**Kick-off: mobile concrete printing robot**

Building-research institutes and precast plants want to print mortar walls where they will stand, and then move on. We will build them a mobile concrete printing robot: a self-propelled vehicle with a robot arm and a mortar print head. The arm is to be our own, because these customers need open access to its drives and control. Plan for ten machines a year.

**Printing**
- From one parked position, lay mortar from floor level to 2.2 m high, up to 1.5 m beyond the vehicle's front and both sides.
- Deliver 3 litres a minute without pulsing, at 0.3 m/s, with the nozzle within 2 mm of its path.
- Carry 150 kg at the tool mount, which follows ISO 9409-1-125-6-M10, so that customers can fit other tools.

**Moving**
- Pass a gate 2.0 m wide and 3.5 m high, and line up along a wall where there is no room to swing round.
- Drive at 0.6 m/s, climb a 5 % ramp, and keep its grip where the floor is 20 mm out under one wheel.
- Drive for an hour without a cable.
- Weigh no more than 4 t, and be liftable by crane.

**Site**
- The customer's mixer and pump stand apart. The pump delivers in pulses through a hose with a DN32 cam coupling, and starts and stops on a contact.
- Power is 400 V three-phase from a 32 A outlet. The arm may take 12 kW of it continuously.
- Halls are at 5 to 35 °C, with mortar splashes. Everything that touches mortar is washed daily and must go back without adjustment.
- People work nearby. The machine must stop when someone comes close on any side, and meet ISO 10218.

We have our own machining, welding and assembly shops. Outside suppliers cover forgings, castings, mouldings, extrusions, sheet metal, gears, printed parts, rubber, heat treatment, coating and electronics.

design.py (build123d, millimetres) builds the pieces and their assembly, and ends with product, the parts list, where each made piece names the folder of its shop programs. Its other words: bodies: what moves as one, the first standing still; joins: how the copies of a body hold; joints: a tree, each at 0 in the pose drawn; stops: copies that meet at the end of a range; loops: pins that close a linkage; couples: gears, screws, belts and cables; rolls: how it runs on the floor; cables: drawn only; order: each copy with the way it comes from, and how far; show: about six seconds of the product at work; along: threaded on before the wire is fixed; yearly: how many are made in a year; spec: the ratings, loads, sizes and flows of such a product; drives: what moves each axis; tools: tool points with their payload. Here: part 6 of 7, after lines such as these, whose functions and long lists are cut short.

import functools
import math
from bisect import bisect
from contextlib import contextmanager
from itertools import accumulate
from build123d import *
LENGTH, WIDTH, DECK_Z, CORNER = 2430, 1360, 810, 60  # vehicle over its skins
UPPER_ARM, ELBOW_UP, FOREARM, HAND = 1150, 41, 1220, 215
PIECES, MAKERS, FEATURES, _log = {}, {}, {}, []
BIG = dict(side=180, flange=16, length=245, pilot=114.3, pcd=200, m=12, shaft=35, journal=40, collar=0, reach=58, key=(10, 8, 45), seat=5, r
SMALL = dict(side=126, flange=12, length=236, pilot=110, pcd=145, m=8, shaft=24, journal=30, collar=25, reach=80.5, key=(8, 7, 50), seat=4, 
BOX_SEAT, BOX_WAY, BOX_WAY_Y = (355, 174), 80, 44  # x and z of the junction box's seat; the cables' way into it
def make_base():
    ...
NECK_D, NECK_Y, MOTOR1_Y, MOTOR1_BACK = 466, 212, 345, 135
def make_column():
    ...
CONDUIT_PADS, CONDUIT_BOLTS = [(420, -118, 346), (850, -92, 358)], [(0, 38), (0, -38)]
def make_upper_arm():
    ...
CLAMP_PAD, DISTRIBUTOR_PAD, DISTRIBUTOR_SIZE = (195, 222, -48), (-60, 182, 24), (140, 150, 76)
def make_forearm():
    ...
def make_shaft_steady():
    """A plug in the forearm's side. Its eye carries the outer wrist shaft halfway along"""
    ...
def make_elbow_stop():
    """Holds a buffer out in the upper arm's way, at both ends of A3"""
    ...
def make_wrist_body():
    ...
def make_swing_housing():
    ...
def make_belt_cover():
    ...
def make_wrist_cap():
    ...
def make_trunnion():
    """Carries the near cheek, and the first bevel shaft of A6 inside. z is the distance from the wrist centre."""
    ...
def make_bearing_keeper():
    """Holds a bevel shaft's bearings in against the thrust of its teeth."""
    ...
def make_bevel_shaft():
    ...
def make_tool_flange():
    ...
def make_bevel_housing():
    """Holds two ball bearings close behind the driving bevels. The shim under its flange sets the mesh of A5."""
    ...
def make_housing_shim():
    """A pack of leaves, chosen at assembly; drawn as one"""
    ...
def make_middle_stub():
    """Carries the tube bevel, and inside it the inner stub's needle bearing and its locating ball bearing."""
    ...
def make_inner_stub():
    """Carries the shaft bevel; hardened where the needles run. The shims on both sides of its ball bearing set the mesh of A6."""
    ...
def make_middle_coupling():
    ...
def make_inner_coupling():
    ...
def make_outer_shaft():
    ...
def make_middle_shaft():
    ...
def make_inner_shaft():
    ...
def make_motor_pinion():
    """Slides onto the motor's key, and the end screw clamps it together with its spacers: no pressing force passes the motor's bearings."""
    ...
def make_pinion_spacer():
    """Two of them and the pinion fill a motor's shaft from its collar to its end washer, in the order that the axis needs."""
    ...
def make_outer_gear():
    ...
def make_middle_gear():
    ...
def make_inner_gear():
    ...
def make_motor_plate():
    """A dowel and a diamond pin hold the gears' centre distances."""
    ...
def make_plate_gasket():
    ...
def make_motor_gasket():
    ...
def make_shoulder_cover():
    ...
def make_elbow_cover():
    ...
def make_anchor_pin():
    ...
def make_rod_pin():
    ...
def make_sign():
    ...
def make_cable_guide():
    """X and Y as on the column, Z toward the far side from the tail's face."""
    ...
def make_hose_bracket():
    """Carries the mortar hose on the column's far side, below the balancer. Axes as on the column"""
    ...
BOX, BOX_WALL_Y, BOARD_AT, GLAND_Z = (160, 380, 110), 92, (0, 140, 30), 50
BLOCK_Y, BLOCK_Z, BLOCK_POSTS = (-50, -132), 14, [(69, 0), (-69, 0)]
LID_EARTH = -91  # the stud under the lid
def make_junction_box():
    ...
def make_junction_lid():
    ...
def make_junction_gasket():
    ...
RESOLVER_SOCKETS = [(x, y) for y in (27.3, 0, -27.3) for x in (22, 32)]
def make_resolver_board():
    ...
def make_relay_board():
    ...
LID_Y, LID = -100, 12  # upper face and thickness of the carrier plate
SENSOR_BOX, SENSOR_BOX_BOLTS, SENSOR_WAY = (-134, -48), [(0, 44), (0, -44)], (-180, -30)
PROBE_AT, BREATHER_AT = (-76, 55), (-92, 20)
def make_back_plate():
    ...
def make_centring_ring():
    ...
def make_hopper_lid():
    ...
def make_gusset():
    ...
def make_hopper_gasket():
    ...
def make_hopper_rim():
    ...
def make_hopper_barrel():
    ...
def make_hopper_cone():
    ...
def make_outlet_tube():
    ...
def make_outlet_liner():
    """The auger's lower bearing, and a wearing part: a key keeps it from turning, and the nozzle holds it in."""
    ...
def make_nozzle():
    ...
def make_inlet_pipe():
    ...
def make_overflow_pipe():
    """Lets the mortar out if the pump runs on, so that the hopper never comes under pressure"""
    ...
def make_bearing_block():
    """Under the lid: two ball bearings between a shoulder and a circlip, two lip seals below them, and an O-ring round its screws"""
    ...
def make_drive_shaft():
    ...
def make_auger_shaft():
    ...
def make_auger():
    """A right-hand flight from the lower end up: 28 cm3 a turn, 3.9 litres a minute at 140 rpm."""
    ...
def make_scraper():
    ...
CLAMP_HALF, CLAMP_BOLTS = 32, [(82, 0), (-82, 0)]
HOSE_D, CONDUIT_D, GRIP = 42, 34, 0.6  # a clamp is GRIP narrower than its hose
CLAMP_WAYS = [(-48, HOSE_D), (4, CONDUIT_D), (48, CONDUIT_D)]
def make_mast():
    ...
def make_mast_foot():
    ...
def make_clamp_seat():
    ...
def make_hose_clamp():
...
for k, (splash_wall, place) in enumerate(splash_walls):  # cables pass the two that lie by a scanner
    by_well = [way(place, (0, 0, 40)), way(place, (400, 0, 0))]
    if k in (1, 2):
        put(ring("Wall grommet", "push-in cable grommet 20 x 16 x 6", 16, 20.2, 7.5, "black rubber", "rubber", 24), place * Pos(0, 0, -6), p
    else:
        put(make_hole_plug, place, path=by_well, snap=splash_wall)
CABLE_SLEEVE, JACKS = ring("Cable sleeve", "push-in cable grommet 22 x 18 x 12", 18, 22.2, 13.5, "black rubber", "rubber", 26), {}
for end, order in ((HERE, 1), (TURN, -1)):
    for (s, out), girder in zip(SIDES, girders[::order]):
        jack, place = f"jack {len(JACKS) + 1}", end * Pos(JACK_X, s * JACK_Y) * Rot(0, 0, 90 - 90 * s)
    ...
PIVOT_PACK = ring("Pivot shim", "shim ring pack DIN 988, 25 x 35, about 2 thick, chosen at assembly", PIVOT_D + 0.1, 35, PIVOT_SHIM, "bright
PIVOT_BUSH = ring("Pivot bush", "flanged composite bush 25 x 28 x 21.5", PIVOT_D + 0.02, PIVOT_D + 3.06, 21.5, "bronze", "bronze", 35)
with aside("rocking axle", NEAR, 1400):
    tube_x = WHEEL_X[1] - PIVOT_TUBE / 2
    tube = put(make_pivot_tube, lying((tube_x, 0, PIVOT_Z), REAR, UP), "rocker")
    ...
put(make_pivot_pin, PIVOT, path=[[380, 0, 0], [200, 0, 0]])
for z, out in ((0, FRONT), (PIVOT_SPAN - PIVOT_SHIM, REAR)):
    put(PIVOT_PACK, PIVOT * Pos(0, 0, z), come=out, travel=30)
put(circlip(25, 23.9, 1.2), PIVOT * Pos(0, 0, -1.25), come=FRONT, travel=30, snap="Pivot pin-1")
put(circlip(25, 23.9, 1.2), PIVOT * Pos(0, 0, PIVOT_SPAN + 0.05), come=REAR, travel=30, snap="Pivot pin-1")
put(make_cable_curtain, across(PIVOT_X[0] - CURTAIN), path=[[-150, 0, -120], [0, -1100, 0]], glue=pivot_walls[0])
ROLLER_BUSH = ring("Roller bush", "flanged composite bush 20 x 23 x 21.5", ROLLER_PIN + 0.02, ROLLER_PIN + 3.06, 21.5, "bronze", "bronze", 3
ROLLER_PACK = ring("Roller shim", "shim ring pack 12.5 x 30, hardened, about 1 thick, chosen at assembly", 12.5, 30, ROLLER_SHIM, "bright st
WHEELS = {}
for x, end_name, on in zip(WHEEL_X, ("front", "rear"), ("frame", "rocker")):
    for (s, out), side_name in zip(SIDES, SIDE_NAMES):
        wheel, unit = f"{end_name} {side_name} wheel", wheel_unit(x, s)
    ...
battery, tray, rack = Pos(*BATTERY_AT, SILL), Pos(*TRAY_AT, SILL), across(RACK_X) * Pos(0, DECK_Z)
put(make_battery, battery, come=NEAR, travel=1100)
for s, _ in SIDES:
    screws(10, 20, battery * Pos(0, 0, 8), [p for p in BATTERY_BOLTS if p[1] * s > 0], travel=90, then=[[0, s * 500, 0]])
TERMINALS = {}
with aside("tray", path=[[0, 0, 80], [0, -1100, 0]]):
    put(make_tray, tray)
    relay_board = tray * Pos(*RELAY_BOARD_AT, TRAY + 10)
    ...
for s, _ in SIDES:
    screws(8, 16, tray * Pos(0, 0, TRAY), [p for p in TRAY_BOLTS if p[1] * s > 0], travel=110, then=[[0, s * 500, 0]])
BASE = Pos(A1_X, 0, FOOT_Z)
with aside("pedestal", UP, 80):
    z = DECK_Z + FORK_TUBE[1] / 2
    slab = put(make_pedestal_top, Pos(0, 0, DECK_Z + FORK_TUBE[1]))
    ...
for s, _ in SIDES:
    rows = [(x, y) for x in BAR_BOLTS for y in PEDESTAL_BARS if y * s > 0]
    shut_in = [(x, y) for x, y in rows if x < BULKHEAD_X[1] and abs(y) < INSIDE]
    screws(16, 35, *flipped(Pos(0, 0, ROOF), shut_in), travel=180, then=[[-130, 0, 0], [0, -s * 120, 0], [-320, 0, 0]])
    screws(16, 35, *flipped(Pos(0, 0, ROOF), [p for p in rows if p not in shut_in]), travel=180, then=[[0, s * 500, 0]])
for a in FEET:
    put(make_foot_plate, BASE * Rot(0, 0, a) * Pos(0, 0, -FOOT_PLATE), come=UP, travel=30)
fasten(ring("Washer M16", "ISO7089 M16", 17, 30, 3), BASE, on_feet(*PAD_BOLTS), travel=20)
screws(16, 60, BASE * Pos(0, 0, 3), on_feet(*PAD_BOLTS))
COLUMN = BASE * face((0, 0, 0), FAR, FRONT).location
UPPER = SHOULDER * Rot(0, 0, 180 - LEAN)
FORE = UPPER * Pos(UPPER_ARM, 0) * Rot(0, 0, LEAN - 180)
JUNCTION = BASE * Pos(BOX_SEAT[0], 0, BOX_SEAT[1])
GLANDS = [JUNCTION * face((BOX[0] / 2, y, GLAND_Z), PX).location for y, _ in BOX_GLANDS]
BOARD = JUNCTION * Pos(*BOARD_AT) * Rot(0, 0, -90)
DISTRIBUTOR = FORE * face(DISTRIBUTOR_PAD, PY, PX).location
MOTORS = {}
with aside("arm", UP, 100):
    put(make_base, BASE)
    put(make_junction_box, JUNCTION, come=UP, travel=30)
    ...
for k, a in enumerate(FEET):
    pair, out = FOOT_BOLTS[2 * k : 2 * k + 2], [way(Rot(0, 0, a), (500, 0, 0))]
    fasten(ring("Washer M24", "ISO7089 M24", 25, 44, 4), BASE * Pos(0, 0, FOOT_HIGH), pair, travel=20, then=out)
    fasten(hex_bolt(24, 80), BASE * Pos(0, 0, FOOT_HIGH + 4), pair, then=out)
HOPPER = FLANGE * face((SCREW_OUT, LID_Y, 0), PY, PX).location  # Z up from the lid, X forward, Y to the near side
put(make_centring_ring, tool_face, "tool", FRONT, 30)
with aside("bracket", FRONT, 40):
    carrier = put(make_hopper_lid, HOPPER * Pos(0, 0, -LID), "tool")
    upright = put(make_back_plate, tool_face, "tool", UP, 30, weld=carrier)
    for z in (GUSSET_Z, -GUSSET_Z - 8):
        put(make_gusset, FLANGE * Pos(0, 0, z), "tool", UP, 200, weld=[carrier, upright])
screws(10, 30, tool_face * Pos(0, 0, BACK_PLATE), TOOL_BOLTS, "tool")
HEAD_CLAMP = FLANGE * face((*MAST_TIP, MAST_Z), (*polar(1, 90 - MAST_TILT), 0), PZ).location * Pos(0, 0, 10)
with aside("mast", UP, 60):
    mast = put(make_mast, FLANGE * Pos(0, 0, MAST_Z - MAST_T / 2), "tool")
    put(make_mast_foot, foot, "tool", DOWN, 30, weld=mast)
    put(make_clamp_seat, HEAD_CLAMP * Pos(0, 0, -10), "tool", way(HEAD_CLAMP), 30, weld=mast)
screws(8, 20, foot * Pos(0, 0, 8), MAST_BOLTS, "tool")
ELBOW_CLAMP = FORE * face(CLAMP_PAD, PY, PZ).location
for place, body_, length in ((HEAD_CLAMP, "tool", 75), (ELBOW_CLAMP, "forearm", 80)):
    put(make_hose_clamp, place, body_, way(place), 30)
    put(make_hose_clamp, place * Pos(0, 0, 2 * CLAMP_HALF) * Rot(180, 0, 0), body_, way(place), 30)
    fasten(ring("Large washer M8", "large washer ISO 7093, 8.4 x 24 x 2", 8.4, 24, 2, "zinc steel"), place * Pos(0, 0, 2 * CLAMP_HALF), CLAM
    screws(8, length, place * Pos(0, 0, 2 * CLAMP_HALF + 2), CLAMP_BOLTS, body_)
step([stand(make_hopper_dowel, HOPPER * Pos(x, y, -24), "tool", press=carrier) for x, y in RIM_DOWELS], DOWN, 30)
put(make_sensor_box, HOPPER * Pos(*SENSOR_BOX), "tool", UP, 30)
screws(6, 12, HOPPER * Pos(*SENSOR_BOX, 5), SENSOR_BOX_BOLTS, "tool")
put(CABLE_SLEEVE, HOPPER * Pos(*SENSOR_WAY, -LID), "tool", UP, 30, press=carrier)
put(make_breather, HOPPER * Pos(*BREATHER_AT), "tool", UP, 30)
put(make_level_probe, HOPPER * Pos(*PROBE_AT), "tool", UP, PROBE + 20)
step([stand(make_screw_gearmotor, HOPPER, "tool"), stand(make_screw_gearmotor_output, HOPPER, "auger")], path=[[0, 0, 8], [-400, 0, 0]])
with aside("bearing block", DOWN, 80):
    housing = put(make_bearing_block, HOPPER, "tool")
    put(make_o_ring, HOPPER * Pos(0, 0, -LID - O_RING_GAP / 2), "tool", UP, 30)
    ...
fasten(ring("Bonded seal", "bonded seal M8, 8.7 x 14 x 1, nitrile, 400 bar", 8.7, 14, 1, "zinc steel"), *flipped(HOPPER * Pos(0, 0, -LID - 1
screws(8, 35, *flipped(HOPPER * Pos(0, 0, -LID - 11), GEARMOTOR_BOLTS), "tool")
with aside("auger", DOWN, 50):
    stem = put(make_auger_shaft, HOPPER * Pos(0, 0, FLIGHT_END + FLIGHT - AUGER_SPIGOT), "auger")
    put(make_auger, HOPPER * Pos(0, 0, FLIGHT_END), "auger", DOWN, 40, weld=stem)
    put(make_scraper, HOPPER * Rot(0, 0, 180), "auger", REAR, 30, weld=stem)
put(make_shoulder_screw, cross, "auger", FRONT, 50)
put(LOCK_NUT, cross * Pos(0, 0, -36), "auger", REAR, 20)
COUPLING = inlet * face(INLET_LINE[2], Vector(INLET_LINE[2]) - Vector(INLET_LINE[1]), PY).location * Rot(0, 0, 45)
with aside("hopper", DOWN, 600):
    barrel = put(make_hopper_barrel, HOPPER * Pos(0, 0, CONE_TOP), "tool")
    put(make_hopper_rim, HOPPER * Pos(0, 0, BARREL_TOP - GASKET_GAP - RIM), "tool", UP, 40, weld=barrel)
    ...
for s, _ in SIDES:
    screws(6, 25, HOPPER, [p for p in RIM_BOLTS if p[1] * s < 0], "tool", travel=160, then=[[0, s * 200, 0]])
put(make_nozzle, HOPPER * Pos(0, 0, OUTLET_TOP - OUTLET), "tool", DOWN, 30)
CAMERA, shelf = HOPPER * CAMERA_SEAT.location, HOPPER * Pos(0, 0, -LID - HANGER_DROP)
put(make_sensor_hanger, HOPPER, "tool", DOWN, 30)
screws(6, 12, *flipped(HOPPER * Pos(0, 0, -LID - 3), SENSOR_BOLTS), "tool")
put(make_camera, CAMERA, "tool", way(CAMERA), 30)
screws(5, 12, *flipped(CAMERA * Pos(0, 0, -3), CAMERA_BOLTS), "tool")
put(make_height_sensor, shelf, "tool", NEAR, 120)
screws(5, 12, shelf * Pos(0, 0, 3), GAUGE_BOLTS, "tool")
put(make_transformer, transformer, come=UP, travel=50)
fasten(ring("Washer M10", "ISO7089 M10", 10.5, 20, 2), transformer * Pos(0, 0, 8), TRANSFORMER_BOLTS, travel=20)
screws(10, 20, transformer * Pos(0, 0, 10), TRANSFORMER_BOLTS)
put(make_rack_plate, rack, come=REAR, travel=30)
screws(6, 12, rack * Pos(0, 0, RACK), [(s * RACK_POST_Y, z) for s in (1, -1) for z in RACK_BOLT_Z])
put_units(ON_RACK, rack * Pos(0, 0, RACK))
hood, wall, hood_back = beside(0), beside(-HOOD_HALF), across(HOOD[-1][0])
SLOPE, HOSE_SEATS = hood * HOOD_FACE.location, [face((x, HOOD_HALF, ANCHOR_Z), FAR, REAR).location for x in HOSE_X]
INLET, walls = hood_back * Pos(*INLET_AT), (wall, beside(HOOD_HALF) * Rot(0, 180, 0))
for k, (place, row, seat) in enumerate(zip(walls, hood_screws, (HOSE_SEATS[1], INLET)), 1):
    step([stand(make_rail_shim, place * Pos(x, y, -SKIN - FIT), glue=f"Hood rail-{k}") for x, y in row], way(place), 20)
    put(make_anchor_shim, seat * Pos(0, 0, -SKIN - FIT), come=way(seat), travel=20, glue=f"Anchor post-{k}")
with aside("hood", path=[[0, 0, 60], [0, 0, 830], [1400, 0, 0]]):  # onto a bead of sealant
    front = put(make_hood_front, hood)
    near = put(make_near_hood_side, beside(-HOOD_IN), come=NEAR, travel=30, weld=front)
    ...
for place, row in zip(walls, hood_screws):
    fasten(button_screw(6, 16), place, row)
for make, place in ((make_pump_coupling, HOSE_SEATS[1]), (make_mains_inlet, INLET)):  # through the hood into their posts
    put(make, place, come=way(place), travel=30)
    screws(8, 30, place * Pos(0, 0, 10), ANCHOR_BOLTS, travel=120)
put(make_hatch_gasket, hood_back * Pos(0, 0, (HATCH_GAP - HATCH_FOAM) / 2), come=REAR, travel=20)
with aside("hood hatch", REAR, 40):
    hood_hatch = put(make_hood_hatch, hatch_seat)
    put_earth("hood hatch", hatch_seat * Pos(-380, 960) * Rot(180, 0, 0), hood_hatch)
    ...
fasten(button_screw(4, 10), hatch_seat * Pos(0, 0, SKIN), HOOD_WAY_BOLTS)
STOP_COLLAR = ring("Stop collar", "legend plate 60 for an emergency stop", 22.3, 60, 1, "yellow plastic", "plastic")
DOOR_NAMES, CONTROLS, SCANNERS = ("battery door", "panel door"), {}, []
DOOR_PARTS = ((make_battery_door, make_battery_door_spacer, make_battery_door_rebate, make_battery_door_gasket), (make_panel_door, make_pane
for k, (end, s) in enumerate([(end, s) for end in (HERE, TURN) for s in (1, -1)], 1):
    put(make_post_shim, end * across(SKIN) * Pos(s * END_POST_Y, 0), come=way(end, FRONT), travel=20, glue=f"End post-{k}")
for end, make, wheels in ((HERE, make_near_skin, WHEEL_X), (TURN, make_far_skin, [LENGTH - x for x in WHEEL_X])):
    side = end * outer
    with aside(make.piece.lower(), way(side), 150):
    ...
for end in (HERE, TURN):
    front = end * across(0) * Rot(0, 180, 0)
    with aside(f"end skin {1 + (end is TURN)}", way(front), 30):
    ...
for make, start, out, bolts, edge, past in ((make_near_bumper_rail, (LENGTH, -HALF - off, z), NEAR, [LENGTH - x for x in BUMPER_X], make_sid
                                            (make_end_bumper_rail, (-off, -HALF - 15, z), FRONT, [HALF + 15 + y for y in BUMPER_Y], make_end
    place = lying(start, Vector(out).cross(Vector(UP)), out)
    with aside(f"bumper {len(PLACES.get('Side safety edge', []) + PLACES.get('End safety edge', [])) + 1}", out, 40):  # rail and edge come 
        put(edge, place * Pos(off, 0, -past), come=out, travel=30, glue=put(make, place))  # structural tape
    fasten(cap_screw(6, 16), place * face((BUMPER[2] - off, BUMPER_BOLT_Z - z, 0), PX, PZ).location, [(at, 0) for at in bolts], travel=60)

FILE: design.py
# ============================================================ cables and hoses
# Supply rails
#   400 V 3~ 32 A   site mains > Mains inlet > Main switch > Mains contactor (breakers) > Transformer > Supply module (600 V link) > Arm drives;
#                   ahead of the contactors > Power supply and, through the deck, Charger; behind them > Inverter.
#                   Transformer 12 kVA, Charger 3, Power supply 1 and Inverter 1: 25 A in all. The wheels and the jacks run from the Battery.
#   Earth           a core in each mains and motor cable; the deck, the hood, the side skins, their doors, their hatches and the Junction lid have a stud and a wire each.
#                   The Transformer's star point is earthed through the earth-fault monitor, which drops the contactors.
#   48 V 250 A      Battery (own protection) > Battery isolator (both poles) > Battery contactor (fuses) > four Wheel drives and four Jacks; ahead of the contactors > Converter, Charger.
#   24 V 40 A       Power supply > Fuse block > Arm computer (10 A; it passes 2 A on to the head sensors), each Arm drive for its brakes (6 A), each fan (1 A).
#   24 V 20 A       Converter (fuses) > Vehicle computer, Safety controller, scanners, Relay board, panel, wheel brakes.
# Drivers and inputs
#   A1 to A3 motors and brakes (55 A peak): Arm drive-1; A4 to A6 (14 A peak): Arm drive-2; by the Arm plug, the junction box, the A1 bore,
#     and for A3 to A6 the motor harness inside the upper arm and the forearm's Distributor. Resolvers: the same way, in cables of their own, to the Resolver board, then the Arm computer, which keeps their turns.
#     Cores: 4 mm2 for A1 to A3 (20 A rated), 1.5 mm2 for the wrist (6 A).
#   Screw gearmotor (2 A): Inverter; Camera, Height sensor and Level probe: Arm computer; by the Connector box, the head harness and the two conduits.
#   Wheel motors (120 A peak), their brakes and encoders: one Wheel drive, fed by two cores of 25 mm2, and one hybrid cable with cores of 16 mm2 each.
#   Jacks (12 A): their own drivers, each with a cable from the Battery contactor and a bus cable from the Vehicle computer. The arm is held slow and folded until all four bear.
#   Panel and Inertial unit: Vehicle computer. Signal tower: Relay board. Fans: Fuse block.
# Stop circuit
#   In: Stop buttons, scanners, safety edges, Mode knob and Reset button, two channels each to the Safety controller.
#     So do the pendant's stop button and enabling switch, from the Pendant socket; its 24 V and data come from the Arm computer.
#     With the Mode knob at set-up, the enabling switch stands in for the scanners, and the safety board holds the arm to 250 mm/s.
#   Out, a two-channel cable each: safe torque off and the brakes' enable of both Arm drives and the four Wheel drives, safe torque off of the Inverter,
#     the Arm computer's safety board, the Vehicle computer, and the coils of the Mains contactor and the Battery contactor.
#   The pump's run contact: Relay board > the Safety controller's two force-guided contacts in series > the panel's last socket. A stop opens it, whatever the computers do.
# Mortar: pump > Pump coupling > hose > Inlet pipe > hopper, with Breather and Overflow pipe > Auger in the Outlet liner > Nozzle.
CABLES, BLACK_CABLE, HOSE, LOOP_D = [], "black rubber", "#5e2029 plastic", 24


def on(body, place, *points):
    """Points of a placed piece, each with the body that carries it."""
    return [(body, Vector(spot(place, *p))) for p in points]


def fixed(*points):
    return on("frame", HERE, *points)


def lay(d, marks, finish):
    CABLES.append({"d": d, "finish": finish, "through": [[body, [round(v, 2) for v in at], [round(v, 4) for v in go.normalized()]] for body, at, go in marks]})


def swung(points):
    """One curve through the points, which runs straight through its clamps."""
    at = [p for _, p in points]
    legs = [b - a for a, b in zip(at, at[1:])]
    clamped = lambda a, b: next((leg for leg in (a, b) if leg.length < 45), None)
    ways = [legs[0], *[clamped(a, b) or a / a.length**2 + b / b.length**2 for a, b in zip(legs, legs[1:])], legs[-1]]
    return [(body, p, go) for (body, p), go in zip(points, ways)]


def cornered(d, points):
    """Straight runs from corner to corner, with bends of four diameters' radius where there is room."""
    at = [p for _, p in points]
    legs = [b - a for a, b in zip(at, at[1:])]
    wants = [0, *[4 * d * math.tan(math.radians(a.get_angle(b)) / 2) for a, b in zip(legs, legs[1:])], 0]
    room = [min(1, 0.98 * leg.length / max(a + b, 1)) for leg, a, b in zip(legs, wants, wants[1:])]
    marks = [(*points[0], legs[0])]
    for k, (body, corner) in enumerate(points[1:-1], 1):
        reach = wants[k] * min(room[k - 1], room[k])
        if min(2 * reach, (corner - legs[k - 1].normalized() * reach - marks[-1][1]).length) > 0.5 * d:
            marks.append((body, corner - legs[k - 1].normalized() * reach, legs[k - 1]))
        marks.append((body, corner + legs[k].normalized() * reach, legs[k]))
    marks = marks[:-1] if len(marks) > 1 and (marks[-1][1] - at[-1]).length < 0.5 * d else marks
    return [*marks, (*points[-1], legs[-1])]


def hang(d, *points, finish=BLACK_CABLE):
    lay(d, swung(points), finish)


def run(d, *points, finish=BLACK_CABLE):
    lay(d, cornered(d, points), finish)


def through(body, place, x, half=22, up=CLAMP_HALF):
    """Straight through a way of a hose clamp, from the head toward the vehicle."""
    return on(body, place, (x, half, up), (x, -half, up))


def terminal(unit, x, out):
    """Down onto a unit's terminal strip, from out above it."""
    return on("frame", TERMINALS[unit], (x, 0, out), (x, 0, 0))


SAFETY_PINS = iter(range(-84, 88, 7))


def safety(out):
    """Down onto the Safety controller's next free terminal."""
    return terminal("Safety controller-1", next(SAFETY_PINS), out)


def motor_plug(axis, k, out, body):
    x, y, z = motor_plugs(BIG if axis <= 3 else SMALL)[k]
    return on(body, MOTORS[axis][1], (x + out, y, z), (x, y, z))


def distributor_plug(name, out):
    return on("forearm", DISTRIBUTOR * distributor_socket(name).location, (0, 0, PLUG_OUT), (0, 0, PLUG_OUT + out))


# ------------------------------------------------------------ mortar hose and the head's two conduits
pads = [p for x, y, z in CONDUIT_PADS[::-1] for p in on("upper arm", UPPER, (x + 18, y, z + CONDUIT_UP), (x - 18, y, z + CONDUIT_UP))]
hang(HOSE_D, *on("tool", COUPLING, (0, 0, 100), (0, 0, 140)), *through("tool", HEAD_CLAMP, CLAMP_WAYS[0][0]), *on("tool", HERE, (-540, -24, 2950)),
     *on("hand", HERE, (-436, -62, 2904), (-356, -100, 2800)), *on("wrist", HERE, (-262, -138, 2655), (-150, -162, 2535)),
     *on("forearm", HERE, (20, -170, 2445), (213, -166, 2432), (370, -155, 2492), (535, -135, 2595), (715, -110, 2680)), *through("forearm", ELBOW_CLAMP, CLAMP_WAYS[0][0]),
     *on("forearm", HERE, (1070, -60, 2742), (1260, 110, 2738)), *on("upper arm", HERE, (1300, 330, 2640), (1120, 420, 2545)), *pads[:2], finish=HOSE)
sleeve_clamp, sleeve_end = (on("column", place, (18, 0, CONDUIT_UP), (-18, 0, CONDUIT_UP)) for place in HOSE_CLAMPS)  # down the upper arm and round the shoulder it lies in a black sleeve
hang(HOSE_D, *pads, *on("upper arm", HERE, (350, 366, 1835), (240, 345, 1700)), *on("column", HERE, (232, 340, 1560), (325, 335, 1425)), *sleeve_clamp, *sleeve_end)
# Between the clamps on the column and on the hood it lies loose in one turn, 2600 long: at one end of A1 it doubles back from its clamp in a bend of radius 200.
hang(HOSE_D, *sleeve_end, *on("column", HERE, (1130, 280, 1385)), *fixed((1280, 100, 1500), (1390, -30, 1340), (1420, 80, 1100), (1290, 220, 1090), (1210, 350, 1260), (1210, 470, 1470), (1380, 610, 1320), (1420, 640, 1160), (1540, 730, 1040)),
     *on("frame", HOSE_SEATS[0], (-18, 0, CONDUIT_UP), (18, 0, CONDUIT_UP)), *on("frame", HOSE_SEATS[1], (-64, 0, CONDUIT_UP), (-24, 0, CONDUIT_UP)), finish=HOSE)
starts = [on("tool", HOPPER, (-94, -42, 172), (-94, -70, 172), (-10, -185, 140), (130, -160, 170), (205, -66, 300)),
          on("tool", HOPPER * Pos(*SENSOR_BOX), (32, -22, 23), (44, -29, 25), (125, -49, 46), (245, -52, 96), (325, -56, 220), (330, -48, 360))]
for k, ((x, d), start) in enumerate(zip(CLAMP_WAYS[1:], starts)):
    hang(d, *start, *through("tool", HEAD_CLAMP, x), *on("tool", HERE, (-551, 40 + 40 * k, 2942)), *on("hand", HERE, (-430, 9 + 38 * k, 2884), (-372, -24 + 38 * k, 2768)),
         *on("wrist", HERE, (-285, -72 + 30 * k, 2640 + 24 * k), (-150, -133 + 14 * k, 2588 + 34 * k)), *on("forearm", HERE, (90, -142 + 14 * k, 2512 + 36 * k), (290, -128 + 20 * k, 2556 + 34 * k), (500, -88 + 32 * k, 2632 + 16 * k), (726, -56 + 42 * k, 2696)),
         *through("forearm", ELBOW_CLAMP, x), *distributor_plug(("conduit", k), 8)[::-1])
run(6, *on("tool", HOPPER, (-150, -36, 40), (-150, -36, 66), (-184, -34, 66), (-184, -34, -50), (-340, -34, -60)), *on("tool", CAMERA, (130, 0, 55), (94, 0, 55)))
run(6, *on("tool", HOPPER, (-140, -24, 40), (-140, -24, 76), (-177, -26, 76), (-177, -26, -LID - HANGER_DROP - 70), (-177, -4, -LID - HANGER_DROP - 70)))
run(5, *on("tool", HOPPER, (*PROBE_AT, 34), (*PROBE_AT, 76), (-118, -20, 76), (-118, -20, 40)))

# ------------------------------------------------------------ the arm's harnesses and motor cables
def to_box(name, low, *end):
    """Down through the column's floor and the A1 bore, under the base at height low, and up into the junction box."""
    (x, z), (u, v) = COLUMN_CABLES[name], shifted([BOX_CABLES[name]], 0, BOX_WAY_Y)[0]
    return on("column", COLUMN, (x, 390, z)) + on("frame", BASE, (-x, z, low), (BOX_SEAT[0] + u, v, low)) + on("frame", JUNCTION, (u, v, 6), (u, v, end[0][2]), *end)

def to_board(k):
    """Over the wall and down onto a socket of the resolver board."""
    y, x = -RESOLVER_SOCKETS[k][0] + BOARD_AT[1], RESOLVER_SOCKETS[k][1]
    return (x, y, 84), (x, y, BOARD_AT[2] + 6)


def down_the_arm(name, s, along):
    """From the distributor into the elbow's axis, through the upper arm and out of the shoulder's axis."""
    x = DISTRIBUTOR_PAD[0] + DISTRIBUTOR_PLUGS[name][1]
    return distributor_plug(name, 70) + on("forearm", FORE, (x + 20, 190, 440)) + on("upper arm", UPPER, (UPPER_ARM - along, s, 450), (UPPER_ARM - along, s, 268), (600, s, 250 + along), (200, s, 205 + along), (along, s, 196), (along, s, 400))


STRIP_TOP, POWER_END, FAN_OUT = BLOCK_Z + 50, (0, BLOCK_Y[0] + 24, 52), (0, BOX_WALL_Y + 4, 76)
run(HARNESSES["motors"], *down_the_arm("motors", 15, -6), *on("column", COLUMN, (130, 610, 410), (-70, 620, 330), (-70, 790, 250), (COLUMN_CABLES["motors"][0], 790, COLUMN_CABLES["motors"][1])),
    *to_box("motors", 40, POWER_END))
run(HARNESSES["resolvers"], *down_the_arm("resolvers", 0, 18), *on("column", COLUMN, (130, 640, 410), (-100, 650, 340), (-100, 800, 250), (COLUMN_CABLES["resolvers"][0], 820, COLUMN_CABLES["resolvers"][1])),
    *to_box("resolvers", 104, FAN_OUT))
run(HARNESSES["head"], *down_the_arm("head", -15, -6), *on("column", COLUMN, (120, 560, 400), (-100, 450, 262), (-345, 420, 230), (-345, 520, 20), (-345, 540, -182), (-450, 540, -182)))
run(14, *on("frame", JUNCTION, POWER_END, (0, -8, 60), (0, -20, 92), (30, BLOCK_Y[1], 92), (30, BLOCK_Y[1], STRIP_TOP)))  # the cores of the wrist's motors and of the brakes
for k in (1, 2, 3, 5):  # the four resolver leads of the harness
    run(4, *on("frame", JUNCTION, FAN_OUT, *to_board(k)))
for k, (heavy, light) in enumerate(zip(BIG["cables"], SMALL["cables"])):
    run(heavy, *distributor_plug((3, k), 70), *on("forearm", FORE, (-170 + 20 * k, 200, -220), (-170 + 20 * k, 120, -347)), *motor_plug(3, k, 74 - 20 * k, "forearm"))
    run(light, *distributor_plug((4, k), 90), *on("forearm", FORE, (-330, 210 - 14 * k, -150), (-456, 120, -186 - 16 * k)), *motor_plug(4, k, 60 + 16 * k, "forearm"))
    for axis in (5, 6):
        run(light, *distributor_plug((axis, k), 90), *motor_plug(axis, k, 70 - 20 * k, "forearm"))
    for axis, way_up in ((1, []), (2, [(COLUMN_CABLES[2, k][0], 450, COLUMN_CABLES[2, k][1]), (110, 540 + 16 * k, -100), (184, 600 + 30 * k, -120)])):
        end = to_board(8 - 4 * axis) if k else [(BOX_CABLES[axis, k][0], BLOCK_Y[0] + 24, 48)]
        run(heavy, *motor_plug(axis, k, COLUMN_CABLES[1, k][0] + MOTOR1_BACK - motor_plugs(BIG)[k][0] + 20 if axis == 1 else 56, "column")[::-1], *on("column", COLUMN, *way_up[::-1]), *to_box((axis, k), 68 + 18 * k, *end))

# ------------------------------------------------------------ from the arm to the hood
plug = SLOPE * Pos(*PLUG_AT)
hang(28, *on("frame", GLANDS[0], (0, 0, -24), (0, 0, 10), (0, 0, 34)), *fixed((1250, 0, 1110), (1400, 50, 1075)), *on("frame", plug, (-100, *PLUG_ENTRIES[38]), (-80, *PLUG_ENTRIES[38])))
run(18, *on("frame", JUNCTION, (56, -4, GLAND_Z), (46, -8, GLAND_Z), (46, BLOCK_Y[0] + 24, GLAND_Z)))  # its cores, to both strips
run(14, *on("frame", JUNCTION, (56, 4, GLAND_Z), (50, -10, 92), (50, BLOCK_Y[1], 92), (50, BLOCK_Y[1], STRIP_TOP)))
hang(12, *on("frame", GLANDS[1], (0, 0, -24), (0, 0, 10), (0, 0, 34)), *fixed((1220, 120, 1080), (1360, 90, 1012), (1480, 30, 1030)), *on("frame", plug, (-100, *PLUG_ENTRIES[20]), (-80, *PLUG_ENTRIES[20])))
run(6, *on("frame", GLANDS[1], (0, 0, -24)), *on("frame", BOARD, (-30, 30, 30), (-30, 0, 30), (-30, 0, 12)))
# The head's two cables drop from the column and lie loose in a bight on the hood's step, 1860 and 1990 long: A1's ends take 1710 and 1770.
BIGHTS = ([(1140, -102, 1170), (1165, -60, 1000), (1180, 70, 930), (1195, 260, 945), (1240, 450, 1010), (1350, 565, 1008), (1470, 520, 1004), (1490, 380, 1020), (1460, 250, 1110), (1440, 150, 1160)],
          [(1146, -146, 1150), (1190, -100, 980), (1212, 60, 925), (1222, 260, 945), (1210, 470, 1010), (1340, 610, 1004), (1500, 575, 1004), (1524, 440, 1004), (1470, 330, 1050), (1436, 220, 1075)])
for side, (outlet, gland, bight, unit, x) in enumerate(zip(CONNECTOR_OUTLETS, HOOD_GLANDS, BIGHTS, ("Inverter-1", "Arm computer-1"), (20, 60))):
    place = SLOPE * Pos(*gland)
    outside = [*on("column", CONNECTOR, outlet, (outlet[0] - 40, *outlet[1:])), *fixed(*bight), *on("frame", place, (0, 0, 40), (0, 0, 0))]
    inside = [*on("frame", place, (0, 0, 0), (0, 0, -130)), *fixed((1820, 95 + 70 * side, 850 + 30 * side), (2200 + 60 * side, 130 + 90 * side, 850 + 30 * side)), *terminal(unit, x, 130)]
    lay(LOOP_D, swung(outside) + cornered(LOOP_D, inside)[1:], BLACK_CABLE)

# ------------------------------------------------------------ inside the hood
run(24, *on("frame", plug, (20, 0, -16), (20, 0, -150)), *fixed((1820, -185, 850), (2300, -190, 850)), *terminal("Arm drive-1", -30, 116))
run(16, *on("frame", plug, (-6, 0, -16), (-6, 0, -130)), *fixed((1800, -40, 850), (2280, -30, 850)), *terminal("Arm drive-2", -30, 96))
run(12, *on("frame", plug, (-30, 0, -16), (-30, 0, -100)), *fixed((1780, 20, 840), (2200, 60, 840)), *terminal("Arm computer-1", -100, 96))
run(22, *on("frame", INLET, (INLET_WAY, 0, 0), (INLET_WAY, 0, -180)), *on("frame", SWITCH, (0, -16, -180), (0, -16, -84)))
run(18, *on("frame", SWITCH, (0, 16, -84), (0, 16, -230)), *fixed((2150, -470, 1330), (2170, -460, 1100)), *terminal("Mains contactor-1", -90, 100))
run(16, *terminal("Mains contactor-1", -60, 80)[::-1], *fixed((2134, -400, 1130), (2134, -580, 1130), (1720, -580, 1300), (1720, 370, 1300), (1720, 370, DECK_Z + TRANSFORMER[2])))
run(16, *fixed((1720, 330, DECK_Z + TRANSFORMER[2]), (1720, 330, 1260), (1720, -560, 1260), (2270, -560, 1260)), *terminal("Supply module-1", -40, 86))
for first, a, second, b, d, out in (("Supply module-1", 40, "Arm drive-1", -52, 10, 44), ("Arm drive-1", 40, "Arm drive-2", -52, 10, 44), ("Arm drive-2", 40, "Arm computer-1", -70, 8, 50), ("Mains contactor-1", 60, "Inverter-1", -20, 10, 110),
                                    ("Mains contactor-1", 90, "Power supply-1", -40, 10, 70), ("Power supply-1", 0, "Fuse block-1", 40, 10, 100), ("Fuse block-1", 24, "Arm computer-1", -40, 8, 200),
                                    ("Fuse block-1", -40, "Arm drive-1", 20, 6, 220), ("Fuse block-1", -28, "Arm drive-2", 20, 6, 200)):
    level = spot(TERMINALS[first], 0, 0, out)[0]
    run(d, *terminal(first, a, out)[::-1], *terminal(second, b, max(level - spot(TERMINALS[second])[0], 40)))
for k, (x, y) in enumerate(FAN_AT):
    run(5, *terminal("Fuse block-1", -12 + 20 * k, 290)[::-1], *on("frame", hood_back, (x, y - 200, -22), (x, y - 60, -22)))

# ------------------------------------------------------------ inside the vehicle, and up through the deck
def lane(name, *xs):
    """Points along a cable's way through the pivot bulkheads."""
    return fixed(*[(x, *LANES[name][1:]) for x in xs])


def from_hood(name, out, start, end):
    """Down through the deck, out behind the middle of its opening, and forward along its lane."""
    d, y, _ = LANES[name]
    run(d, *start, *fixed((DECK_WAY[0] + out, y, 900)), *lane(name, DECK_WAY[0] + out, 1760), *end)


def by_splash_wall(s, across_, up):
    """Out of the wheel well by the scanner on side s."""
    x = SIDE_POST_X[s < 0]
    return fixed(*[(x + s * reach, s * SPLASH_WAY[0] + across_, SPLASH_WAY[1] + up) for reach in (-40, 40)])


inner_y = SKIN + 48 - HALF
DOOR_BIGHT, LOOM_WIDE, LOOM_PITCH = (1100, -440, 190), 3, 6  # the far, low corner of the door's loom, and how its leads lie side by side


def from_panel(x, z, k, collar=0):
    """From the back of a device on the door to its hinge side, down through a bight that pays out as the door opens, and into the vehicle."""
    lane_x, layer, high = DOOR_BIGHT[0] + LOOM_PITCH * (k % LOOM_WIDE), LOOM_PITCH * (k // LOOM_WIDE), 470 - LOOM_PITCH * k
    near, far, low = inner_y + 40 + layer, DOOR_BIGHT[1] - layer, DOOR_BIGHT[2] + layer
    return on("panel door", HERE, (x, inner_y - 4 - collar, z), (x, near, z), (lane_x, near, z)) + fixed((lane_x, far - 60, low), (lane_x, far, low), (lane_x, far, high), (1260, far, high))


from_hood("charger", 30, terminal("Mains contactor-1", 30, 150)[::-1], terminal("Charger-1", -60, 400))
from_hood("computers", -30, terminal("Arm computer-1", 0, 210)[::-1] + fixed((2314, -178, 1100)), terminal("Vehicle computer-1", 80, 420))
from_hood("tower", 30, on("frame", TOWER, (0, 0, -48), (0, 0, -110)) + fixed((2330, -100, 1690), (2330, -100, 960)), on("frame", relay_board, (40, 36, 200), (40, 36, 8)))
for k, finish in enumerate(("red plastic", BLACK_CABLE)):
    pole, x = 20 - 40 * k, BATTERY_AT[0] + 200
    run(16, *on("frame", battery, (200, 60 - 120 * k, BATTERY[2] + 18)), *fixed((x, 60 - 120 * k, 552 + 22 * k), (x - pole, 510, 552 + 22 * k)), *on("frame", ISOLATOR, (pole, -16, -170), (pole, -16, -84)), finish=finish)
    run(16, *on("frame", ISOLATOR, (pole, 16 + 2 * k, -84), (pole, 16 + 2 * k, -150 + 20 * k)), *fixed((1480 + 40 * k, 520 + 20 * k, 700), (1500 + 40 * k, 440, 600)), *terminal("Battery contactor-1", -50 + 20 * k, 380), finish=finish)
run(12, *terminal("Battery contactor-1", 52, 70)[::-1], *terminal("Converter-1", 30, 110))
run(12, *terminal("Battery contactor-1", -10, 140)[::-1], *terminal("Charger-1", 90, 140))
run(8, *terminal("Converter-1", -20, 100)[::-1], *terminal("Vehicle computer-1", 50, 50))
run(6, *terminal("Vehicle computer-1", 20, 90)[::-1], *terminal("Inertial unit-1", 0, 174))
run(7, *terminal("Vehicle computer-1", 0, 60)[::-1], *on("frame", relay_board, (-40, 36, 160), (-40, 36, 8)))
run(6, *terminal("Vehicle computer-1", -40, 40)[::-1], *terminal("Wheel drive-1", 30, 80))
for k, (wheel, (_, _, unit, carrier)) in enumerate(WHEELS.items()):
    drive, (x, y, z) = f"Wheel drive-{k + 1}", spot(unit * Pos(0, 0, -90), *WHEEL_PLUG)
    s = math.copysign(1, y)
    for pole, finish in enumerate(("red plastic", BLACK_CABLE)):  # 25 mm2 each
        out = 80 + 26 * k + 13 * pole
        run(11, *on("frame", TERMINALS["Battery contactor-1"], *[(2 + 11 * k, 11 * pole - 5.5, up) for up in (0, out)]), *terminal(drive, 11 * pole - 2, out + 20), finish=finish)
    if k < 3:
        run(5, *terminal(drive, 18, 30)[::-1], *terminal(f"Wheel drive-{k + 2}", 30, 30))
    run(LANES["wheel", s][0], *terminal(drive, -26, z - spot(TERMINALS[drive])[2])[::-1], *lane(("wheel", s), 1180 if k < 2 else 1760), *on(carrier, HERE, (x, LANES["wheel", s][1], z), (x, y, z)))
for k, (_, inside) in enumerate(JACKS.values()):
    for name, up, goal in (("jack", 3.5, terminal("Battery contactor-1", -56 + 36 * k, 440)), ("jack bus", -4.5, terminal("Vehicle computer-1", 60 + 8 * k, 380))):
        x, y, z = spot(inside, 0, JACK_PLUG_Z + up)
        s = math.copysign(1, y)
        along = fixed(*[(at, s * 150, 650 + 3 * up) for at in (x + 200, 1400)]) if k < 2 else lane((name, s), x - 150, 1760)
        run(LANES[name, s][0], *on("frame", inside, (0, JACK_PLUG_Z + up, -GIRDER)), *fixed((x, along[0][1].Y, z)), *along, *goal)
*devices, pump_socket = [spot(place)[::2] for place in CONTROLS.values()]
for k, (x, z) in enumerate(devices):
    run(5, *from_panel(x, z, k), *terminal("Vehicle computer-1", -90 + 3 * k, 130))

# ------------------------------------------------------------ the stop circuit
run(6, *from_panel(*PANEL_STOP, len(devices) + 2, collar=1), *safety(110))
run(5, *from_panel(*RESET, len(devices) + 1), *safety(150))
run(5, *from_panel(*pump_socket, len(devices)), *safety(170))
run(5, *on("frame", relay_board, (48, 36, 8), (48, 36, 180)), *safety(130))
for end, s, x in ((HERE, -1, 1650), (TURN, 1, 1300)):
    eye, well = (SCANNER_WAY[0], -HALF - 44), (WHEEL_X[1] if end is HERE else LENGTH - WHEEL_X[0]) - 214
    run(7, *on("frame", SCANNERS[s > 0], (-53, 24, 22), (-90, 24, 22)), *on("frame", end, (*eye, SCANNER_Z + 22), (*eye, SCANNER_WAY[1]), (eye[0], -560, SCANNER_WAY[1]), (2200, -500, 500)),
        *by_splash_wall(s, -3, -3), *fixed((x, s * SPLASH_WAY[0], 630), (x, s * 280, 580)), *safety(260))
    edge = -HALF - BUMPER[0] - 10
    run(5, *on("frame", end, (well, edge, 78), (well, edge, 44), (well, -640, 44), (well, -640, 480), (well + 30, -520, 660)), *by_splash_wall(s, -3, 3.6), *fixed((x, s * SPLASH_WAY[0], 650), (x, s * 280, 600)), *safety(280))
    run(5, *on("frame", end, (LENGTH - 10, edge, 78), (LENGTH - 10, edge, 48), (LENGTH + BUMPER[0] + 10, 10 - HALF, 48), (LENGTH + BUMPER[0] + 10, 10 - HALF, 78)))
for d, (x, z), collar, across_, up in ((6, SIDE_STOP, 1, 3.5, -3.2), (5, MODE_KNOB, 0, 3, 3.2)):
    run(d, *fixed((x, inner_y - SKIN - collar, z), (x, -480, z)), *by_splash_wall(-1, across_, up), *fixed((1600, -440, 620 + 3 * up), (1500, -300, 520 + 3 * up)), *safety(200))
run(8, *terminal("Converter-1", -40, 260)[::-1], *safety(220))
run(6, *terminal("Vehicle computer-1", -20, 170)[::-1], *safety(190))
run(6, *terminal("Battery contactor-1", 40, 170)[::-1], *safety(170))
for k in range(len(WHEELS)):
    run(5, *terminal(f"Wheel drive-{k + 1}", -11, 60 + 10 * k)[::-1], *safety(40 + 10 * k))
from_hood("pendant", 30, on("frame", PENDANT, (0, -5, -26), (0, -5, -66)) + fixed((2290, -440, 1500), (2290, -440, 1020)), safety(332))
run(8, *on("frame", PENDANT, (0, 4, -26), (0, 4, -120)), *fixed((2236, 340, 1604)), *terminal("Arm computer-1", 90, 130))
from_hood("contactors", 0, terminal("Mains contactor-1", 0, 170)[::-1], safety(300))
for k, (unit, x, out) in enumerate((("Arm computer-1", 30, 150), ("Arm drive-1", 0, 60), ("Arm drive-2", 0, 70), ("Inverter-1", 0, 190))):
    from_hood(unit, 15 - 30 * (k % 2), terminal(unit, x, out)[::-1], safety(320 - 12 * k))


# ------------------------------------------------------------ earth wires
def stud(name, out=50):
    return on(*EARTHS[name], (0, 0, out), (0, 0, 14))


EARTH = "#9ab520 plastic"
run(6, *terminal("Mains contactor-1", -75, 130)[::-1], *stud("deck", 70), finish=EARTH)
run(6, *terminal("Mains contactor-1", -45, 60)[::-1], *fixed((2116, -420, 1160), (2116, -610, 1160), (1720, -610, 1340), (1720, 410, 1340), (1720, 410, DECK_Z + TRANSFORMER[2])), finish=EARTH)
run(4, *on("frame", JUNCTION, (-14, BLOCK_Y[0] - 24, BLOCK_Z + 24), (-14, LID_EARTH, BLOCK_Z + 24)), *stud("junction lid", 36), finish=EARTH)
for first, second in (("deck", "hood"), ("hood", "hood hatch"), ("deck near", "near skin"), ("near skin", "battery door"), ("near skin", "panel door"), ("deck far", "far skin"), ("far skin", "side hatch")):
    run(5, *stud(first, 60)[::-1], *stud(second, 90), finish=EARTH)


if __name__ == "__main__":
    assembly = Compound(children=[
        *[place * make_base() for place in PLACES["Base"]],  # Base
        *[place * make_column() for place in PLACES["Column"]],  # Column
        *[place * make_upper_arm() for place in PLACES["Upper arm"]],  # Upper arm
        *[place * make_forearm() for place in PLACES["Forearm"]],  # Forearm
        *[place * make_shaft_steady() for place in PLACES["Shaft steady"]],  # Shaft steady
        *[place * make_elbow_stop() for place in PLACES["Elbow stop"]],  # Elbow stop
        *[place * make_wrist_body() for place in PLACES["Wrist body"]],  # Wrist body
        *[place * make_swing_housing() for place in PLACES["Swing housing"]],  # Swing housing
        *[place * make_belt_cover() for place in PLACES["Belt cover"]],  # Belt cover
        *[place * make_wrist_cap() for place in PLACES["Wrist cap"]],  # Wrist cap
        *[place * make_trunnion() for place in PLACES["Trunnion"]],  # Trunnion
        *[place * make_bearing_keeper() for place in PLACES["Bearing keeper"]],  # Bearing keeper
        *[place * make_bevel_shaft() for place in PLACES["Bevel shaft"]],  # Bevel shaft
        *[place * make_tool_flange() for place in PLACES["Tool flange"]],  # Tool flange
        *[place * make_bevel_housing() for place in PLACES["Bevel housing"]],  # Bevel housing
        *[place * make_housing_shim() for place in PLACES["Housing shim"]],  # Housing shim
        *[place * make_middle_stub() for place in PLACES["Middle stub"]],  # Middle stub
        *[place * make_inner_stub() for place in PLACES["Inner stub"]],  # Inner stub
        *[place * make_middle_coupling() for place in PLACES["Middle coupling"]],  # Middle coupling
        *[place * make_inner_coupling() for place in PLACES["Inner coupling"]],  # Inner coupling
        *[place * make_outer_shaft() for place in PLACES["Outer shaft"]],  # Outer shaft
        *[place * make_middle_shaft() for place in PLACES["Middle shaft"]],  # Middle shaft
        *[place * make_inner_shaft() for place in PLACES["Inner shaft"]],  # Inner shaft
        *[place * make_motor_pinion() for place in PLACES["Motor pinion"]],  # Motor pinion
        *[place * make_pinion_spacer() for place in PLACES["Pinion spacer"]],  # Pinion spacer

        *[place * make_outer_gear() for place in PLACES["Outer gear"]],  # Outer gear
        *[place * make_middle_gear() for place in PLACES["Middle gear"]],  # Middle gear
        *[place * make_inner_gear() for place in PLACES["Inner gear"]],  # Inner gear
        *[place * make_motor_plate() for place in PLACES["Motor plate"]],  # Motor plate
        *[place * make_plate_gasket() for place in PLACES["Plate gasket"]],  # Plate gasket
        *[place * make_motor_gasket() for place in PLACES["Motor gasket"]],  # Motor gasket
        *[place * make_shoulder_cover() for place in PLACES["Shoulder cover"]],  # Shoulder cover
        *[place * make_elbow_cover() for place in PLACES["Elbow cover"]],  # Elbow cover
        *[place * make_anchor_pin() for place in PLACES["Anchor pin"]],  # Anchor pin
        *[place * make_rod_pin() for place in PLACES["Rod pin"]],  # Rod pin
        *[place * make_sign() for place in PLACES["Sign"]],  # Sign
        *[place * make_cable_guide() for place in PLACES["Cable guide"]],  # Cable guide
        *[place * make_hose_bracket() for place in PLACES["Hose bracket"]],  # Hose bracket
        *[place * make_junction_box() for place in PLACES["Junction box"]],  # Junction box
        *[place * make_junction_lid() for place in PLACES["Junction lid"]],  # Junction lid
        *[place * make_junction_gasket() for place in PLACES["Junction gasket"]],  # Junction gasket
        *[place * make_resolver_board() for place in PLACES["Resolver board"]],  # Resolver board
        *[place * make_relay_board() for place in PLACES["Relay board"]],  # Relay board
        *[place * make_back_plate() for place in PLACES["Back plate"]],  # Back plate
        *[place * make_centring_ring() for place in PLACES["Centring ring"]],  # Centring ring
        *[place * make_hopper_lid() for place in PLACES["Hopper lid"]],  # Hopper lid
        *[place * make_gusset() for place in PLACES["Gusset"]],  # Gusset
        *[place * make_hopper_gasket() for place in PLACES["Hopper gasket"]],  # Hopper gasket
        *[place * make_hopper_rim() for place in PLACES["Hopper rim"]],  # Hopper rim
        *[place * make_hopper_barrel() for place in PLACES["Hopper barrel"]],  # Hopper barrel
        *[place * make_hopper_cone() for place in PLACES["Hopper cone"]],  # Hopper cone
        *[place * make_outlet_tube() for place in PLACES["Outlet tube"]],  # Outlet tube
        *[place * make_outlet_liner() for place in PLACES["Outlet liner"]],  # Outlet liner
        *[place * make_nozzle() for place in PLACES["Nozzle"]],  # Nozzle
        *[place * make_inlet_pipe() for place in PLACES["Inlet pipe"]],  # Inlet pipe
        *[place * make_overflow_pipe() for place in PLACES["Overflow pipe"]],  # Overflow pipe
        *[place * make_bearing_block() for place in PLACES["Bearing block"]],  # Bearing block
        *[place * make_drive_shaft() for place in PLACES["Drive shaft"]],  # Drive shaft
        *[place * make_auger_shaft() for place in PLACES["Auger shaft"]],  # Auger shaft
        *[place * make_auger() for place in PLACES["Auger"]],  # Auger
        *[place * make_scraper() for place in PLACES["Scraper"]],  # Scraper
        *[place * make_mast() for place in PLACES["Mast"]],  # Mast
        *[place * make_mast_foot() for place in PLACES["Mast foot"]],  # Mast foot
        *[place * make_clamp_seat() for place in PLACES["Clamp seat"]],  # Clamp seat
        *[place * make_hose_clamp() for place in PLACES["Hose clamp"]],  # Hose clamp
        *[place * make_sensor_hanger() for place in PLACES["Sensor hanger"]],  # Sensor hanger
        *[place * make_floor() for place in PLACES["Floor"]],  # Floor
        *[place * make_bumper_lug() for place in PLACES["Bumper lug"]],  # Bumper lug
        *[place * make_deck() for place in PLACES["Deck"]],  # Deck
        *[place * make_girder() for place in PLACES["Girder"]],  # Girder
        *[place * make_bulkhead() for place in PLACES["Bulkhead"]],  # Bulkhead
        *[place * make_pivot_bulkhead() for place in PLACES["Pivot bulkhead"]],  # Pivot bulkhead
        *[place * make_splash_wall() for place in PLACES["Splash wall"]],  # Splash wall
        *[place * make_cable_curtain() for place in PLACES["Cable curtain"]],  # Cable curtain
        *[place * make_anchor_post() for place in PLACES["Anchor post"]],  # Anchor post
        *[place * make_side_rail() for place in PLACES["Side rail"]],  # Side rail
        *[place * make_end_rail() for place in PLACES["End rail"]],  # End rail
        *[place * make_end_post() for place in PLACES["End post"]],  # End post
        *[place * make_side_post() for place in PLACES["Side post"]],  # Side post
        *[place * make_lifting_plate() for place in PLACES["Lifting plate"]],  # Lifting plate
        *[place * make_outrigger() for place in PLACES["Outrigger"]],  # Outrigger
        *[place * make_hood_rail() for place in PLACES["Hood rail"]],  # Hood rail
        *[place * make_post_shim() for place in PLACES["Post shim"]],  # Post shim
        *[place * make_rail_shim() for place in PLACES["Rail shim"]],  # Rail shim
        *[place * make_anchor_shim() for place in PLACES["Anchor shim"]],  # Anchor shim
        *[place * make_rack_post() for place in PLACES["Rack post"]],  # Rack post
        *[place * make_rocker_cheek() for place in PLACES["Rocker cheek"]],  # Rocker cheek
        *[place * make_rocker_end() for place in PLACES["Rocker end"]],  # Rocker end
        *[place * make_pivot_tube() for place in PLACES["Pivot tube"]],  # Pivot tube
        *[place * make_pivot_pin() for place in PLACES["Pivot pin"]],  # Pivot pin
        *[place * make_bearing_housing() for place in PLACES["Bearing housing"]],  # Bearing housing
        *[place * make_axle() for place in PLACES["Axle"]],  # Axle
        *[place * make_wheel_hub() for place in PLACES["Wheel hub"]],  # Wheel hub
        *[place * make_hub_washer() for place in PLACES["Hub washer"]],  # Hub washer
        *[place * make_left_wheel_disc() for place in PLACES["Left wheel disc"]],  # Left wheel disc
        *[place * make_right_wheel_disc() for place in PLACES["Right wheel disc"]],  # Right wheel disc
        *[place * make_roller_core() for place in PLACES["Roller core"]],  # Roller core
        *[place * make_roller_tyre() for place in PLACES["Roller tyre"]],  # Roller tyre
        *[place * make_roller_pin() for place in PLACES["Roller pin"]],  # Roller pin
        *[place * make_near_skin() for place in PLACES["Near skin"]],  # Near skin
        *[place * make_far_skin() for place in PLACES["Far skin"]],  # Far skin
        *[place * make_side_hatch() for place in PLACES["Side hatch"]],  # Side hatch
        *[place * make_side_gasket() for place in PLACES["Side gasket"]],  # Side gasket
        *[place * make_end_skin() for place in PLACES["End skin"]],  # End skin
        *[place * make_hatch() for place in PLACES["Hatch"]],  # Hatch
        *[place * make_arch_strip() for place in PLACES["Arch strip"]],  # Arch strip
        *[place * make_wheel_cover() for place in PLACES["Wheel cover"]],  # Wheel cover
        *[place * make_battery_door() for place in PLACES["Battery door"]],  # Battery door
        *[place * make_panel_door() for place in PLACES["Panel door"]],  # Panel door
        *[place * make_control_panel() for place in PLACES["Control panel"]],  # Control panel
        *[place * make_battery_door_spacer() for place in PLACES["Battery door spacer"]],  # Battery door spacer
        *[place * make_battery_door_rebate() for place in PLACES["Battery door rebate"]],  # Battery door rebate
        *[place * make_battery_door_gasket() for place in PLACES["Battery door gasket"]],  # Battery door gasket
        *[place * make_panel_door_spacer() for place in PLACES["Panel door spacer"]],  # Panel door spacer
        *[place * make_panel_door_rebate() for place in PLACES["Panel door rebate"]],  # Panel door rebate
        *[place * make_panel_door_gasket() for place in PLACES["Panel door gasket"]],  # Panel door gasket
        *[place * make_hook_backing() for place in PLACES["Hook backing"]],  # Hook backing
        *[place * make_door_hook() for place in PLACES["Door hook"]],  # Door hook
        *[place * make_scanner_wing() for place in PLACES["Scanner wing"]],  # Scanner wing
        *[place * make_scanner_bracket() for place in PLACES["Scanner bracket"]],  # Scanner bracket
        *[place * make_near_bumper_rail() for place in PLACES["Near bumper rail"]],  # Near bumper rail
        *[place * make_far_bumper_rail() for place in PLACES["Far bumper rail"]],  # Far bumper rail
        *[place * make_end_bumper_rail() for place in PLACES["End bumper rail"]],  # End bumper rail
        *[place * make_fork_tube() for place in PLACES["Fork tube"]],  # Fork tube
        *[place * make_pedestal_bar() for place in PLACES["Pedestal bar"]],  # Pedestal bar
        *[place * make_pedestal_top() for place in PLACES["Pedestal top"]],  # Pedestal top
        *[place * make_pedestal_pad() for place in PLACES["Pedestal pad"]],  # Pedestal pad
        *[place * make_foot_plate() for place in PLACES["Foot plate"]],  # Foot plate
        *[place * make_near_hood_side() for place in PLACES["Near hood side"]],  # Near hood side
        *[place * make_far_hood_side() for place in PLACES["Far hood side"]],  # Far hood side
        *[place * make_hood_front() for place in PLACES["Hood front"]],  # Hood front
        *[place * make_hood_roof() for place in PLACES["Hood roof"]],  # Hood roof
        *[place * make_hood_back() for place in PLACES["Hood back"]],  # Hood back
        *[place * make_hood_hatch() for place in PLACES["Hood hatch"]],  # Hood hatch
        *[place * make_hatch_gasket() for place in PLACES["Hatch gasket"]],  # Hatch gasket
        *[place * make_pendant_bracket() for place in PLACES["Pendant bracket"]],  # Pendant bracket
        *[place * make_pendant_cradle() for place in PLACES["Pendant cradle"]],  # Pendant cradle
        *[place * make_cable_loop() for place in PLACES["Cable loop"]],  # Cable loop
        *[place * make_loop_strap() for place in PLACES["Loop strap"]],  # Loop strap
        *[place * make_hook_stem() for place in PLACES["Hook stem"]],  # Hook stem
        *[place * make_cable_hook() for place in PLACES["Cable hook"]],  # Cable hook
        *[place * make_tray() for place in PLACES["Tray"]],  # Tray
        *[place * make_rack_plate() for place in PLACES["Rack plate"]],  # Rack plate
        *[place * make_set_screw() for place in PLACES["Set screw"]],  # Set screw
        *[place * make_o_ring() for place in PLACES["O-ring"]],  # O-ring
        *[place * make_shaft_circlip() for place in PLACES["Shaft circlip 20"]],  # Shaft circlip 20
        *[place * make_bore_circlip() for place in PLACES["Bore circlip 32"]],  # Bore circlip 32
        *[place * make_thrust_circlip() for place in PLACES["Bore circlip 55"]],  # Bore circlip 55
        *[place * make_dowel() for place in PLACES["Dowel"]],  # Dowel
        *[place * make_plate_dowel() for place in PLACES["Plate dowel"]],  # Plate dowel
        *[place * make_hopper_dowel() for place in PLACES["Hopper dowel"]],  # Hopper dowel
        *[place * make_diamond_pin() for place in PLACES["Diamond pin"]],  # Diamond pin
        *[place * make_oil_plug() for place in PLACES["Oil plug"]],  # Oil plug

        *[place * MAKERS["Main motor housing"]() for place in PLACES["Main motor housing"]],  # Main motor housing
        *[place * MAKERS["Main motor stator"]() for place in PLACES["Main motor stator"]],  # Main motor stator
        *[place * MAKERS["Main motor rotor"]() for place in PLACES["Main motor rotor"]],  # Main motor rotor
        *[place * MAKERS["Main motor front bearing"]() for place in PLACES["Main motor front bearing"]],  # Main motor front bearing
        *[place * MAKERS["Main motor rear bearing"]() for place in PLACES["Main motor rear bearing"]],  # Main motor rear bearing
        *[place * MAKERS["Main motor brake"]() for place in PLACES["Main motor brake"]],  # Main motor brake
        *[place * MAKERS["Main motor resolver"]() for place in PLACES["Main motor resolver"]],  # Main motor resolver
        *[place * MAKERS["Main motor plugs"]() for place in PLACES["Main motor plugs"]],  # Main motor plugs
        *[place * MAKERS["Wrist motor housing"]() for place in PLACES["Wrist motor housing"]],  # Wrist motor housing
        *[place * MAKERS["Wrist motor stator"]() for place in PLACES["Wrist motor stator"]],  # Wrist motor stator
        *[place * MAKERS["Wrist motor rotor"]() for place in PLACES["Wrist motor rotor"]],  # Wrist motor rotor
        *[place * MAKERS["Wrist motor front bearing"]() for place in PLACES["Wrist motor front bearing"]],  # Wrist motor front bearing
        *[place * MAKERS["Wrist motor rear bearing"]() for place in PLACES["Wrist motor rear bearing"]],  # Wrist motor rear bearing
        *[place * MAKERS["Wrist motor brake"]() for place in PLACES["Wrist motor brake"]],  # Wrist motor brake
        *[place * MAKERS["Wrist motor resolver"]() for place in PLACES["Wrist motor resolver"]],  # Wrist motor resolver
        *[place * MAKERS["Wrist motor plugs"]() for place in PLACES["Wrist motor plugs"]],  # Wrist motor plugs
        *[place * MAKERS["A1 reducer case"]() for place in PLACES["A1 reducer case"]],  # A1 reducer case
        *[place * MAKERS["A1 reducer carrier"]() for place in PLACES["A1 reducer carrier"]],  # A1 reducer carrier
        *[place * MAKERS["A1 reducer input"]() for place in PLACES["A1 reducer input"]],  # A1 reducer input
        *[place * MAKERS["A2 reducer case"]() for place in PLACES["A2 reducer case"]],  # A2 reducer case
        *[place * MAKERS["A2 reducer carrier"]() for place in PLACES["A2 reducer carrier"]],  # A2 reducer carrier
        *[place * MAKERS["A2 reducer input"]() for place in PLACES["A2 reducer input"]],  # A2 reducer input
        *[place * MAKERS["A3 reducer case"]() for place in PLACES["A3 reducer case"]],  # A3 reducer case
        *[place * MAKERS["A3 reducer carrier"]() for place in PLACES["A3 reducer carrier"]],  # A3 reducer carrier
        *[place * MAKERS["A3 reducer input"]() for place in PLACES["A3 reducer input"]],  # A3 reducer input
        *[place * MAKERS["A4 reducer case"]() for place in PLACES["A4 reducer case"]],  # A4 reducer case
        *[place * MAKERS["A4 reducer carrier"]() for place in PLACES["A4 reducer carrier"]],  # A4 reducer carrier
        *[place * MAKERS["A4 reducer input"]() for place in PLACES["A4 reducer input"]],  # A4 reducer input
        *[place * MAKERS["A5 reducer case"]() for place in PLACES["A5 reducer case"]],  # A5 reducer case
        *[place * MAKERS["A5 reducer carrier"]() for place in PLACES["A5 reducer carrier"]],  # A5 reducer carrier
        *[place * MAKERS["A5 reducer input"]() for place in PLACES["A5 reducer input"]],  # A5 reducer input
        *[place * MAKERS["A6 reducer case"]() for place in PLACES["A6 reducer case"]],  # A6 reducer case
        *[place * MAKERS["A6 reducer carrier"]() for place in PLACES["A6 reducer carrier"]],  # A6 reducer carrier
        *[place * MAKERS["A6 reducer input"]() for place in PLACES["A6 reducer input"]],  # A6 reducer input
        *[place * make_tube_bevel() for place in PLACES["Tube bevel"]],  # Tube bevel
        *[place * make_bend_bevel() for place in PLACES["Bend bevel"]],  # Bend bevel
        *[place * make_shaft_bevel() for place in PLACES["Shaft bevel"]],  # Shaft bevel
        *[place * make_small_bevel() for place in PLACES["Small bevel"]],  # Small bevel
        *[place * make_pulley() for place in PLACES["Pulley"]],  # Pulley
        *[place * make_tensioner() for place in PLACES["Tensioner"]],  # Tensioner
        *[place * make_belt() for place in PLACES["Belt"]],  # Belt
        *[place * make_balancer_cylinder() for place in PLACES["Balancer cylinder"]],  # Balancer cylinder
        *[place * make_balancer_rod() for place in PLACES["Balancer rod"]],  # Balancer rod
        *[place * make_wheel_gearmotor() for place in PLACES["Wheel gearmotor"]],  # Wheel gearmotor
        *[place * make_wheel_gearmotor_output() for place in PLACES["Wheel gearmotor output"]],  # Wheel gearmotor output
        *[place * make_jack() for place in PLACES["Jack"]],  # Jack
        *[place * make_jack_ram() for place in PLACES["Jack ram"]],  # Jack ram
        *[place * make_jack_foot() for place in PLACES["Jack foot"]],  # Jack foot
        *[place * make_screw_gearmotor() for place in PLACES["Screw gearmotor"]],  # Screw gearmotor
        *[place * make_screw_gearmotor_output() for place in PLACES["Screw gearmotor output"]],  # Screw gearmotor output
        *[place * make_shoulder_screw() for place in PLACES["Shoulder screw"]],  # Shoulder screw
        *[place * make_level_probe() for place in PLACES["Level probe"]],  # Level probe
        *[place * make_breather() for place in PLACES["Breather"]],  # Breather
        *[place * make_liner_key() for place in PLACES["Liner key"]],  # Liner key
        *[place * make_overflow_cap() for place in PLACES["Overflow cap"]],  # Overflow cap
        *[place * make_hose_coupling() for place in PLACES["Hose coupling"]],  # Hose coupling
        *[place * make_camera() for place in PLACES["Camera"]],  # Camera
        *[place * make_height_sensor() for place in PLACES["Height sensor"]],  # Height sensor
        *[place * make_conduit_clamp() for place in PLACES["Conduit clamp"]],  # Conduit clamp
        *[place * make_pump_coupling() for place in PLACES["Pump coupling"]],  # Pump coupling
        *[place * make_mains_inlet() for place in PLACES["Mains inlet"]],  # Mains inlet
        *[place * make_connector_box() for place in PLACES["Connector box"]],  # Connector box
        *[place * make_sensor_box() for place in PLACES["Sensor box"]],  # Sensor box
        *[place * make_distributor() for place in PLACES["Distributor"]],  # Distributor
        *[place * make_terminal_block() for place in PLACES["Terminal block"]],  # Terminal block
        *[place * make_wrist_terminal_block() for place in PLACES["Wrist terminal block"]],  # Wrist terminal block
        *[place * make_grommet() for place in PLACES["Grommet"]],  # Grommet
        *[place * make_box_grommet() for place in PLACES["Box grommet"]],  # Box grommet
        *[place * make_column_grommet() for place in PLACES["Column grommet"]],  # Column grommet
        *[place * make_edge_grommet() for place in PLACES["Edge grommet"]],  # Edge grommet
        *[place * make_earth_stud() for place in PLACES["Earth stud"]],  # Earth stud
        *[place * make_earth_bolt() for place in PLACES["Earth bolt"]],  # Earth bolt
        *[place * make_handle() for place in PLACES["Handle"]],  # Handle
        *[place * make_hoist_ring() for place in PLACES["Hoist ring"]],  # Hoist ring
        *[place * make_hinge_frame_leaf() for place in PLACES["Hinge frame leaf"]],  # Hinge frame leaf
        *[place * make_hinge_door_leaf() for place in PLACES["Hinge door leaf"]],  # Hinge door leaf
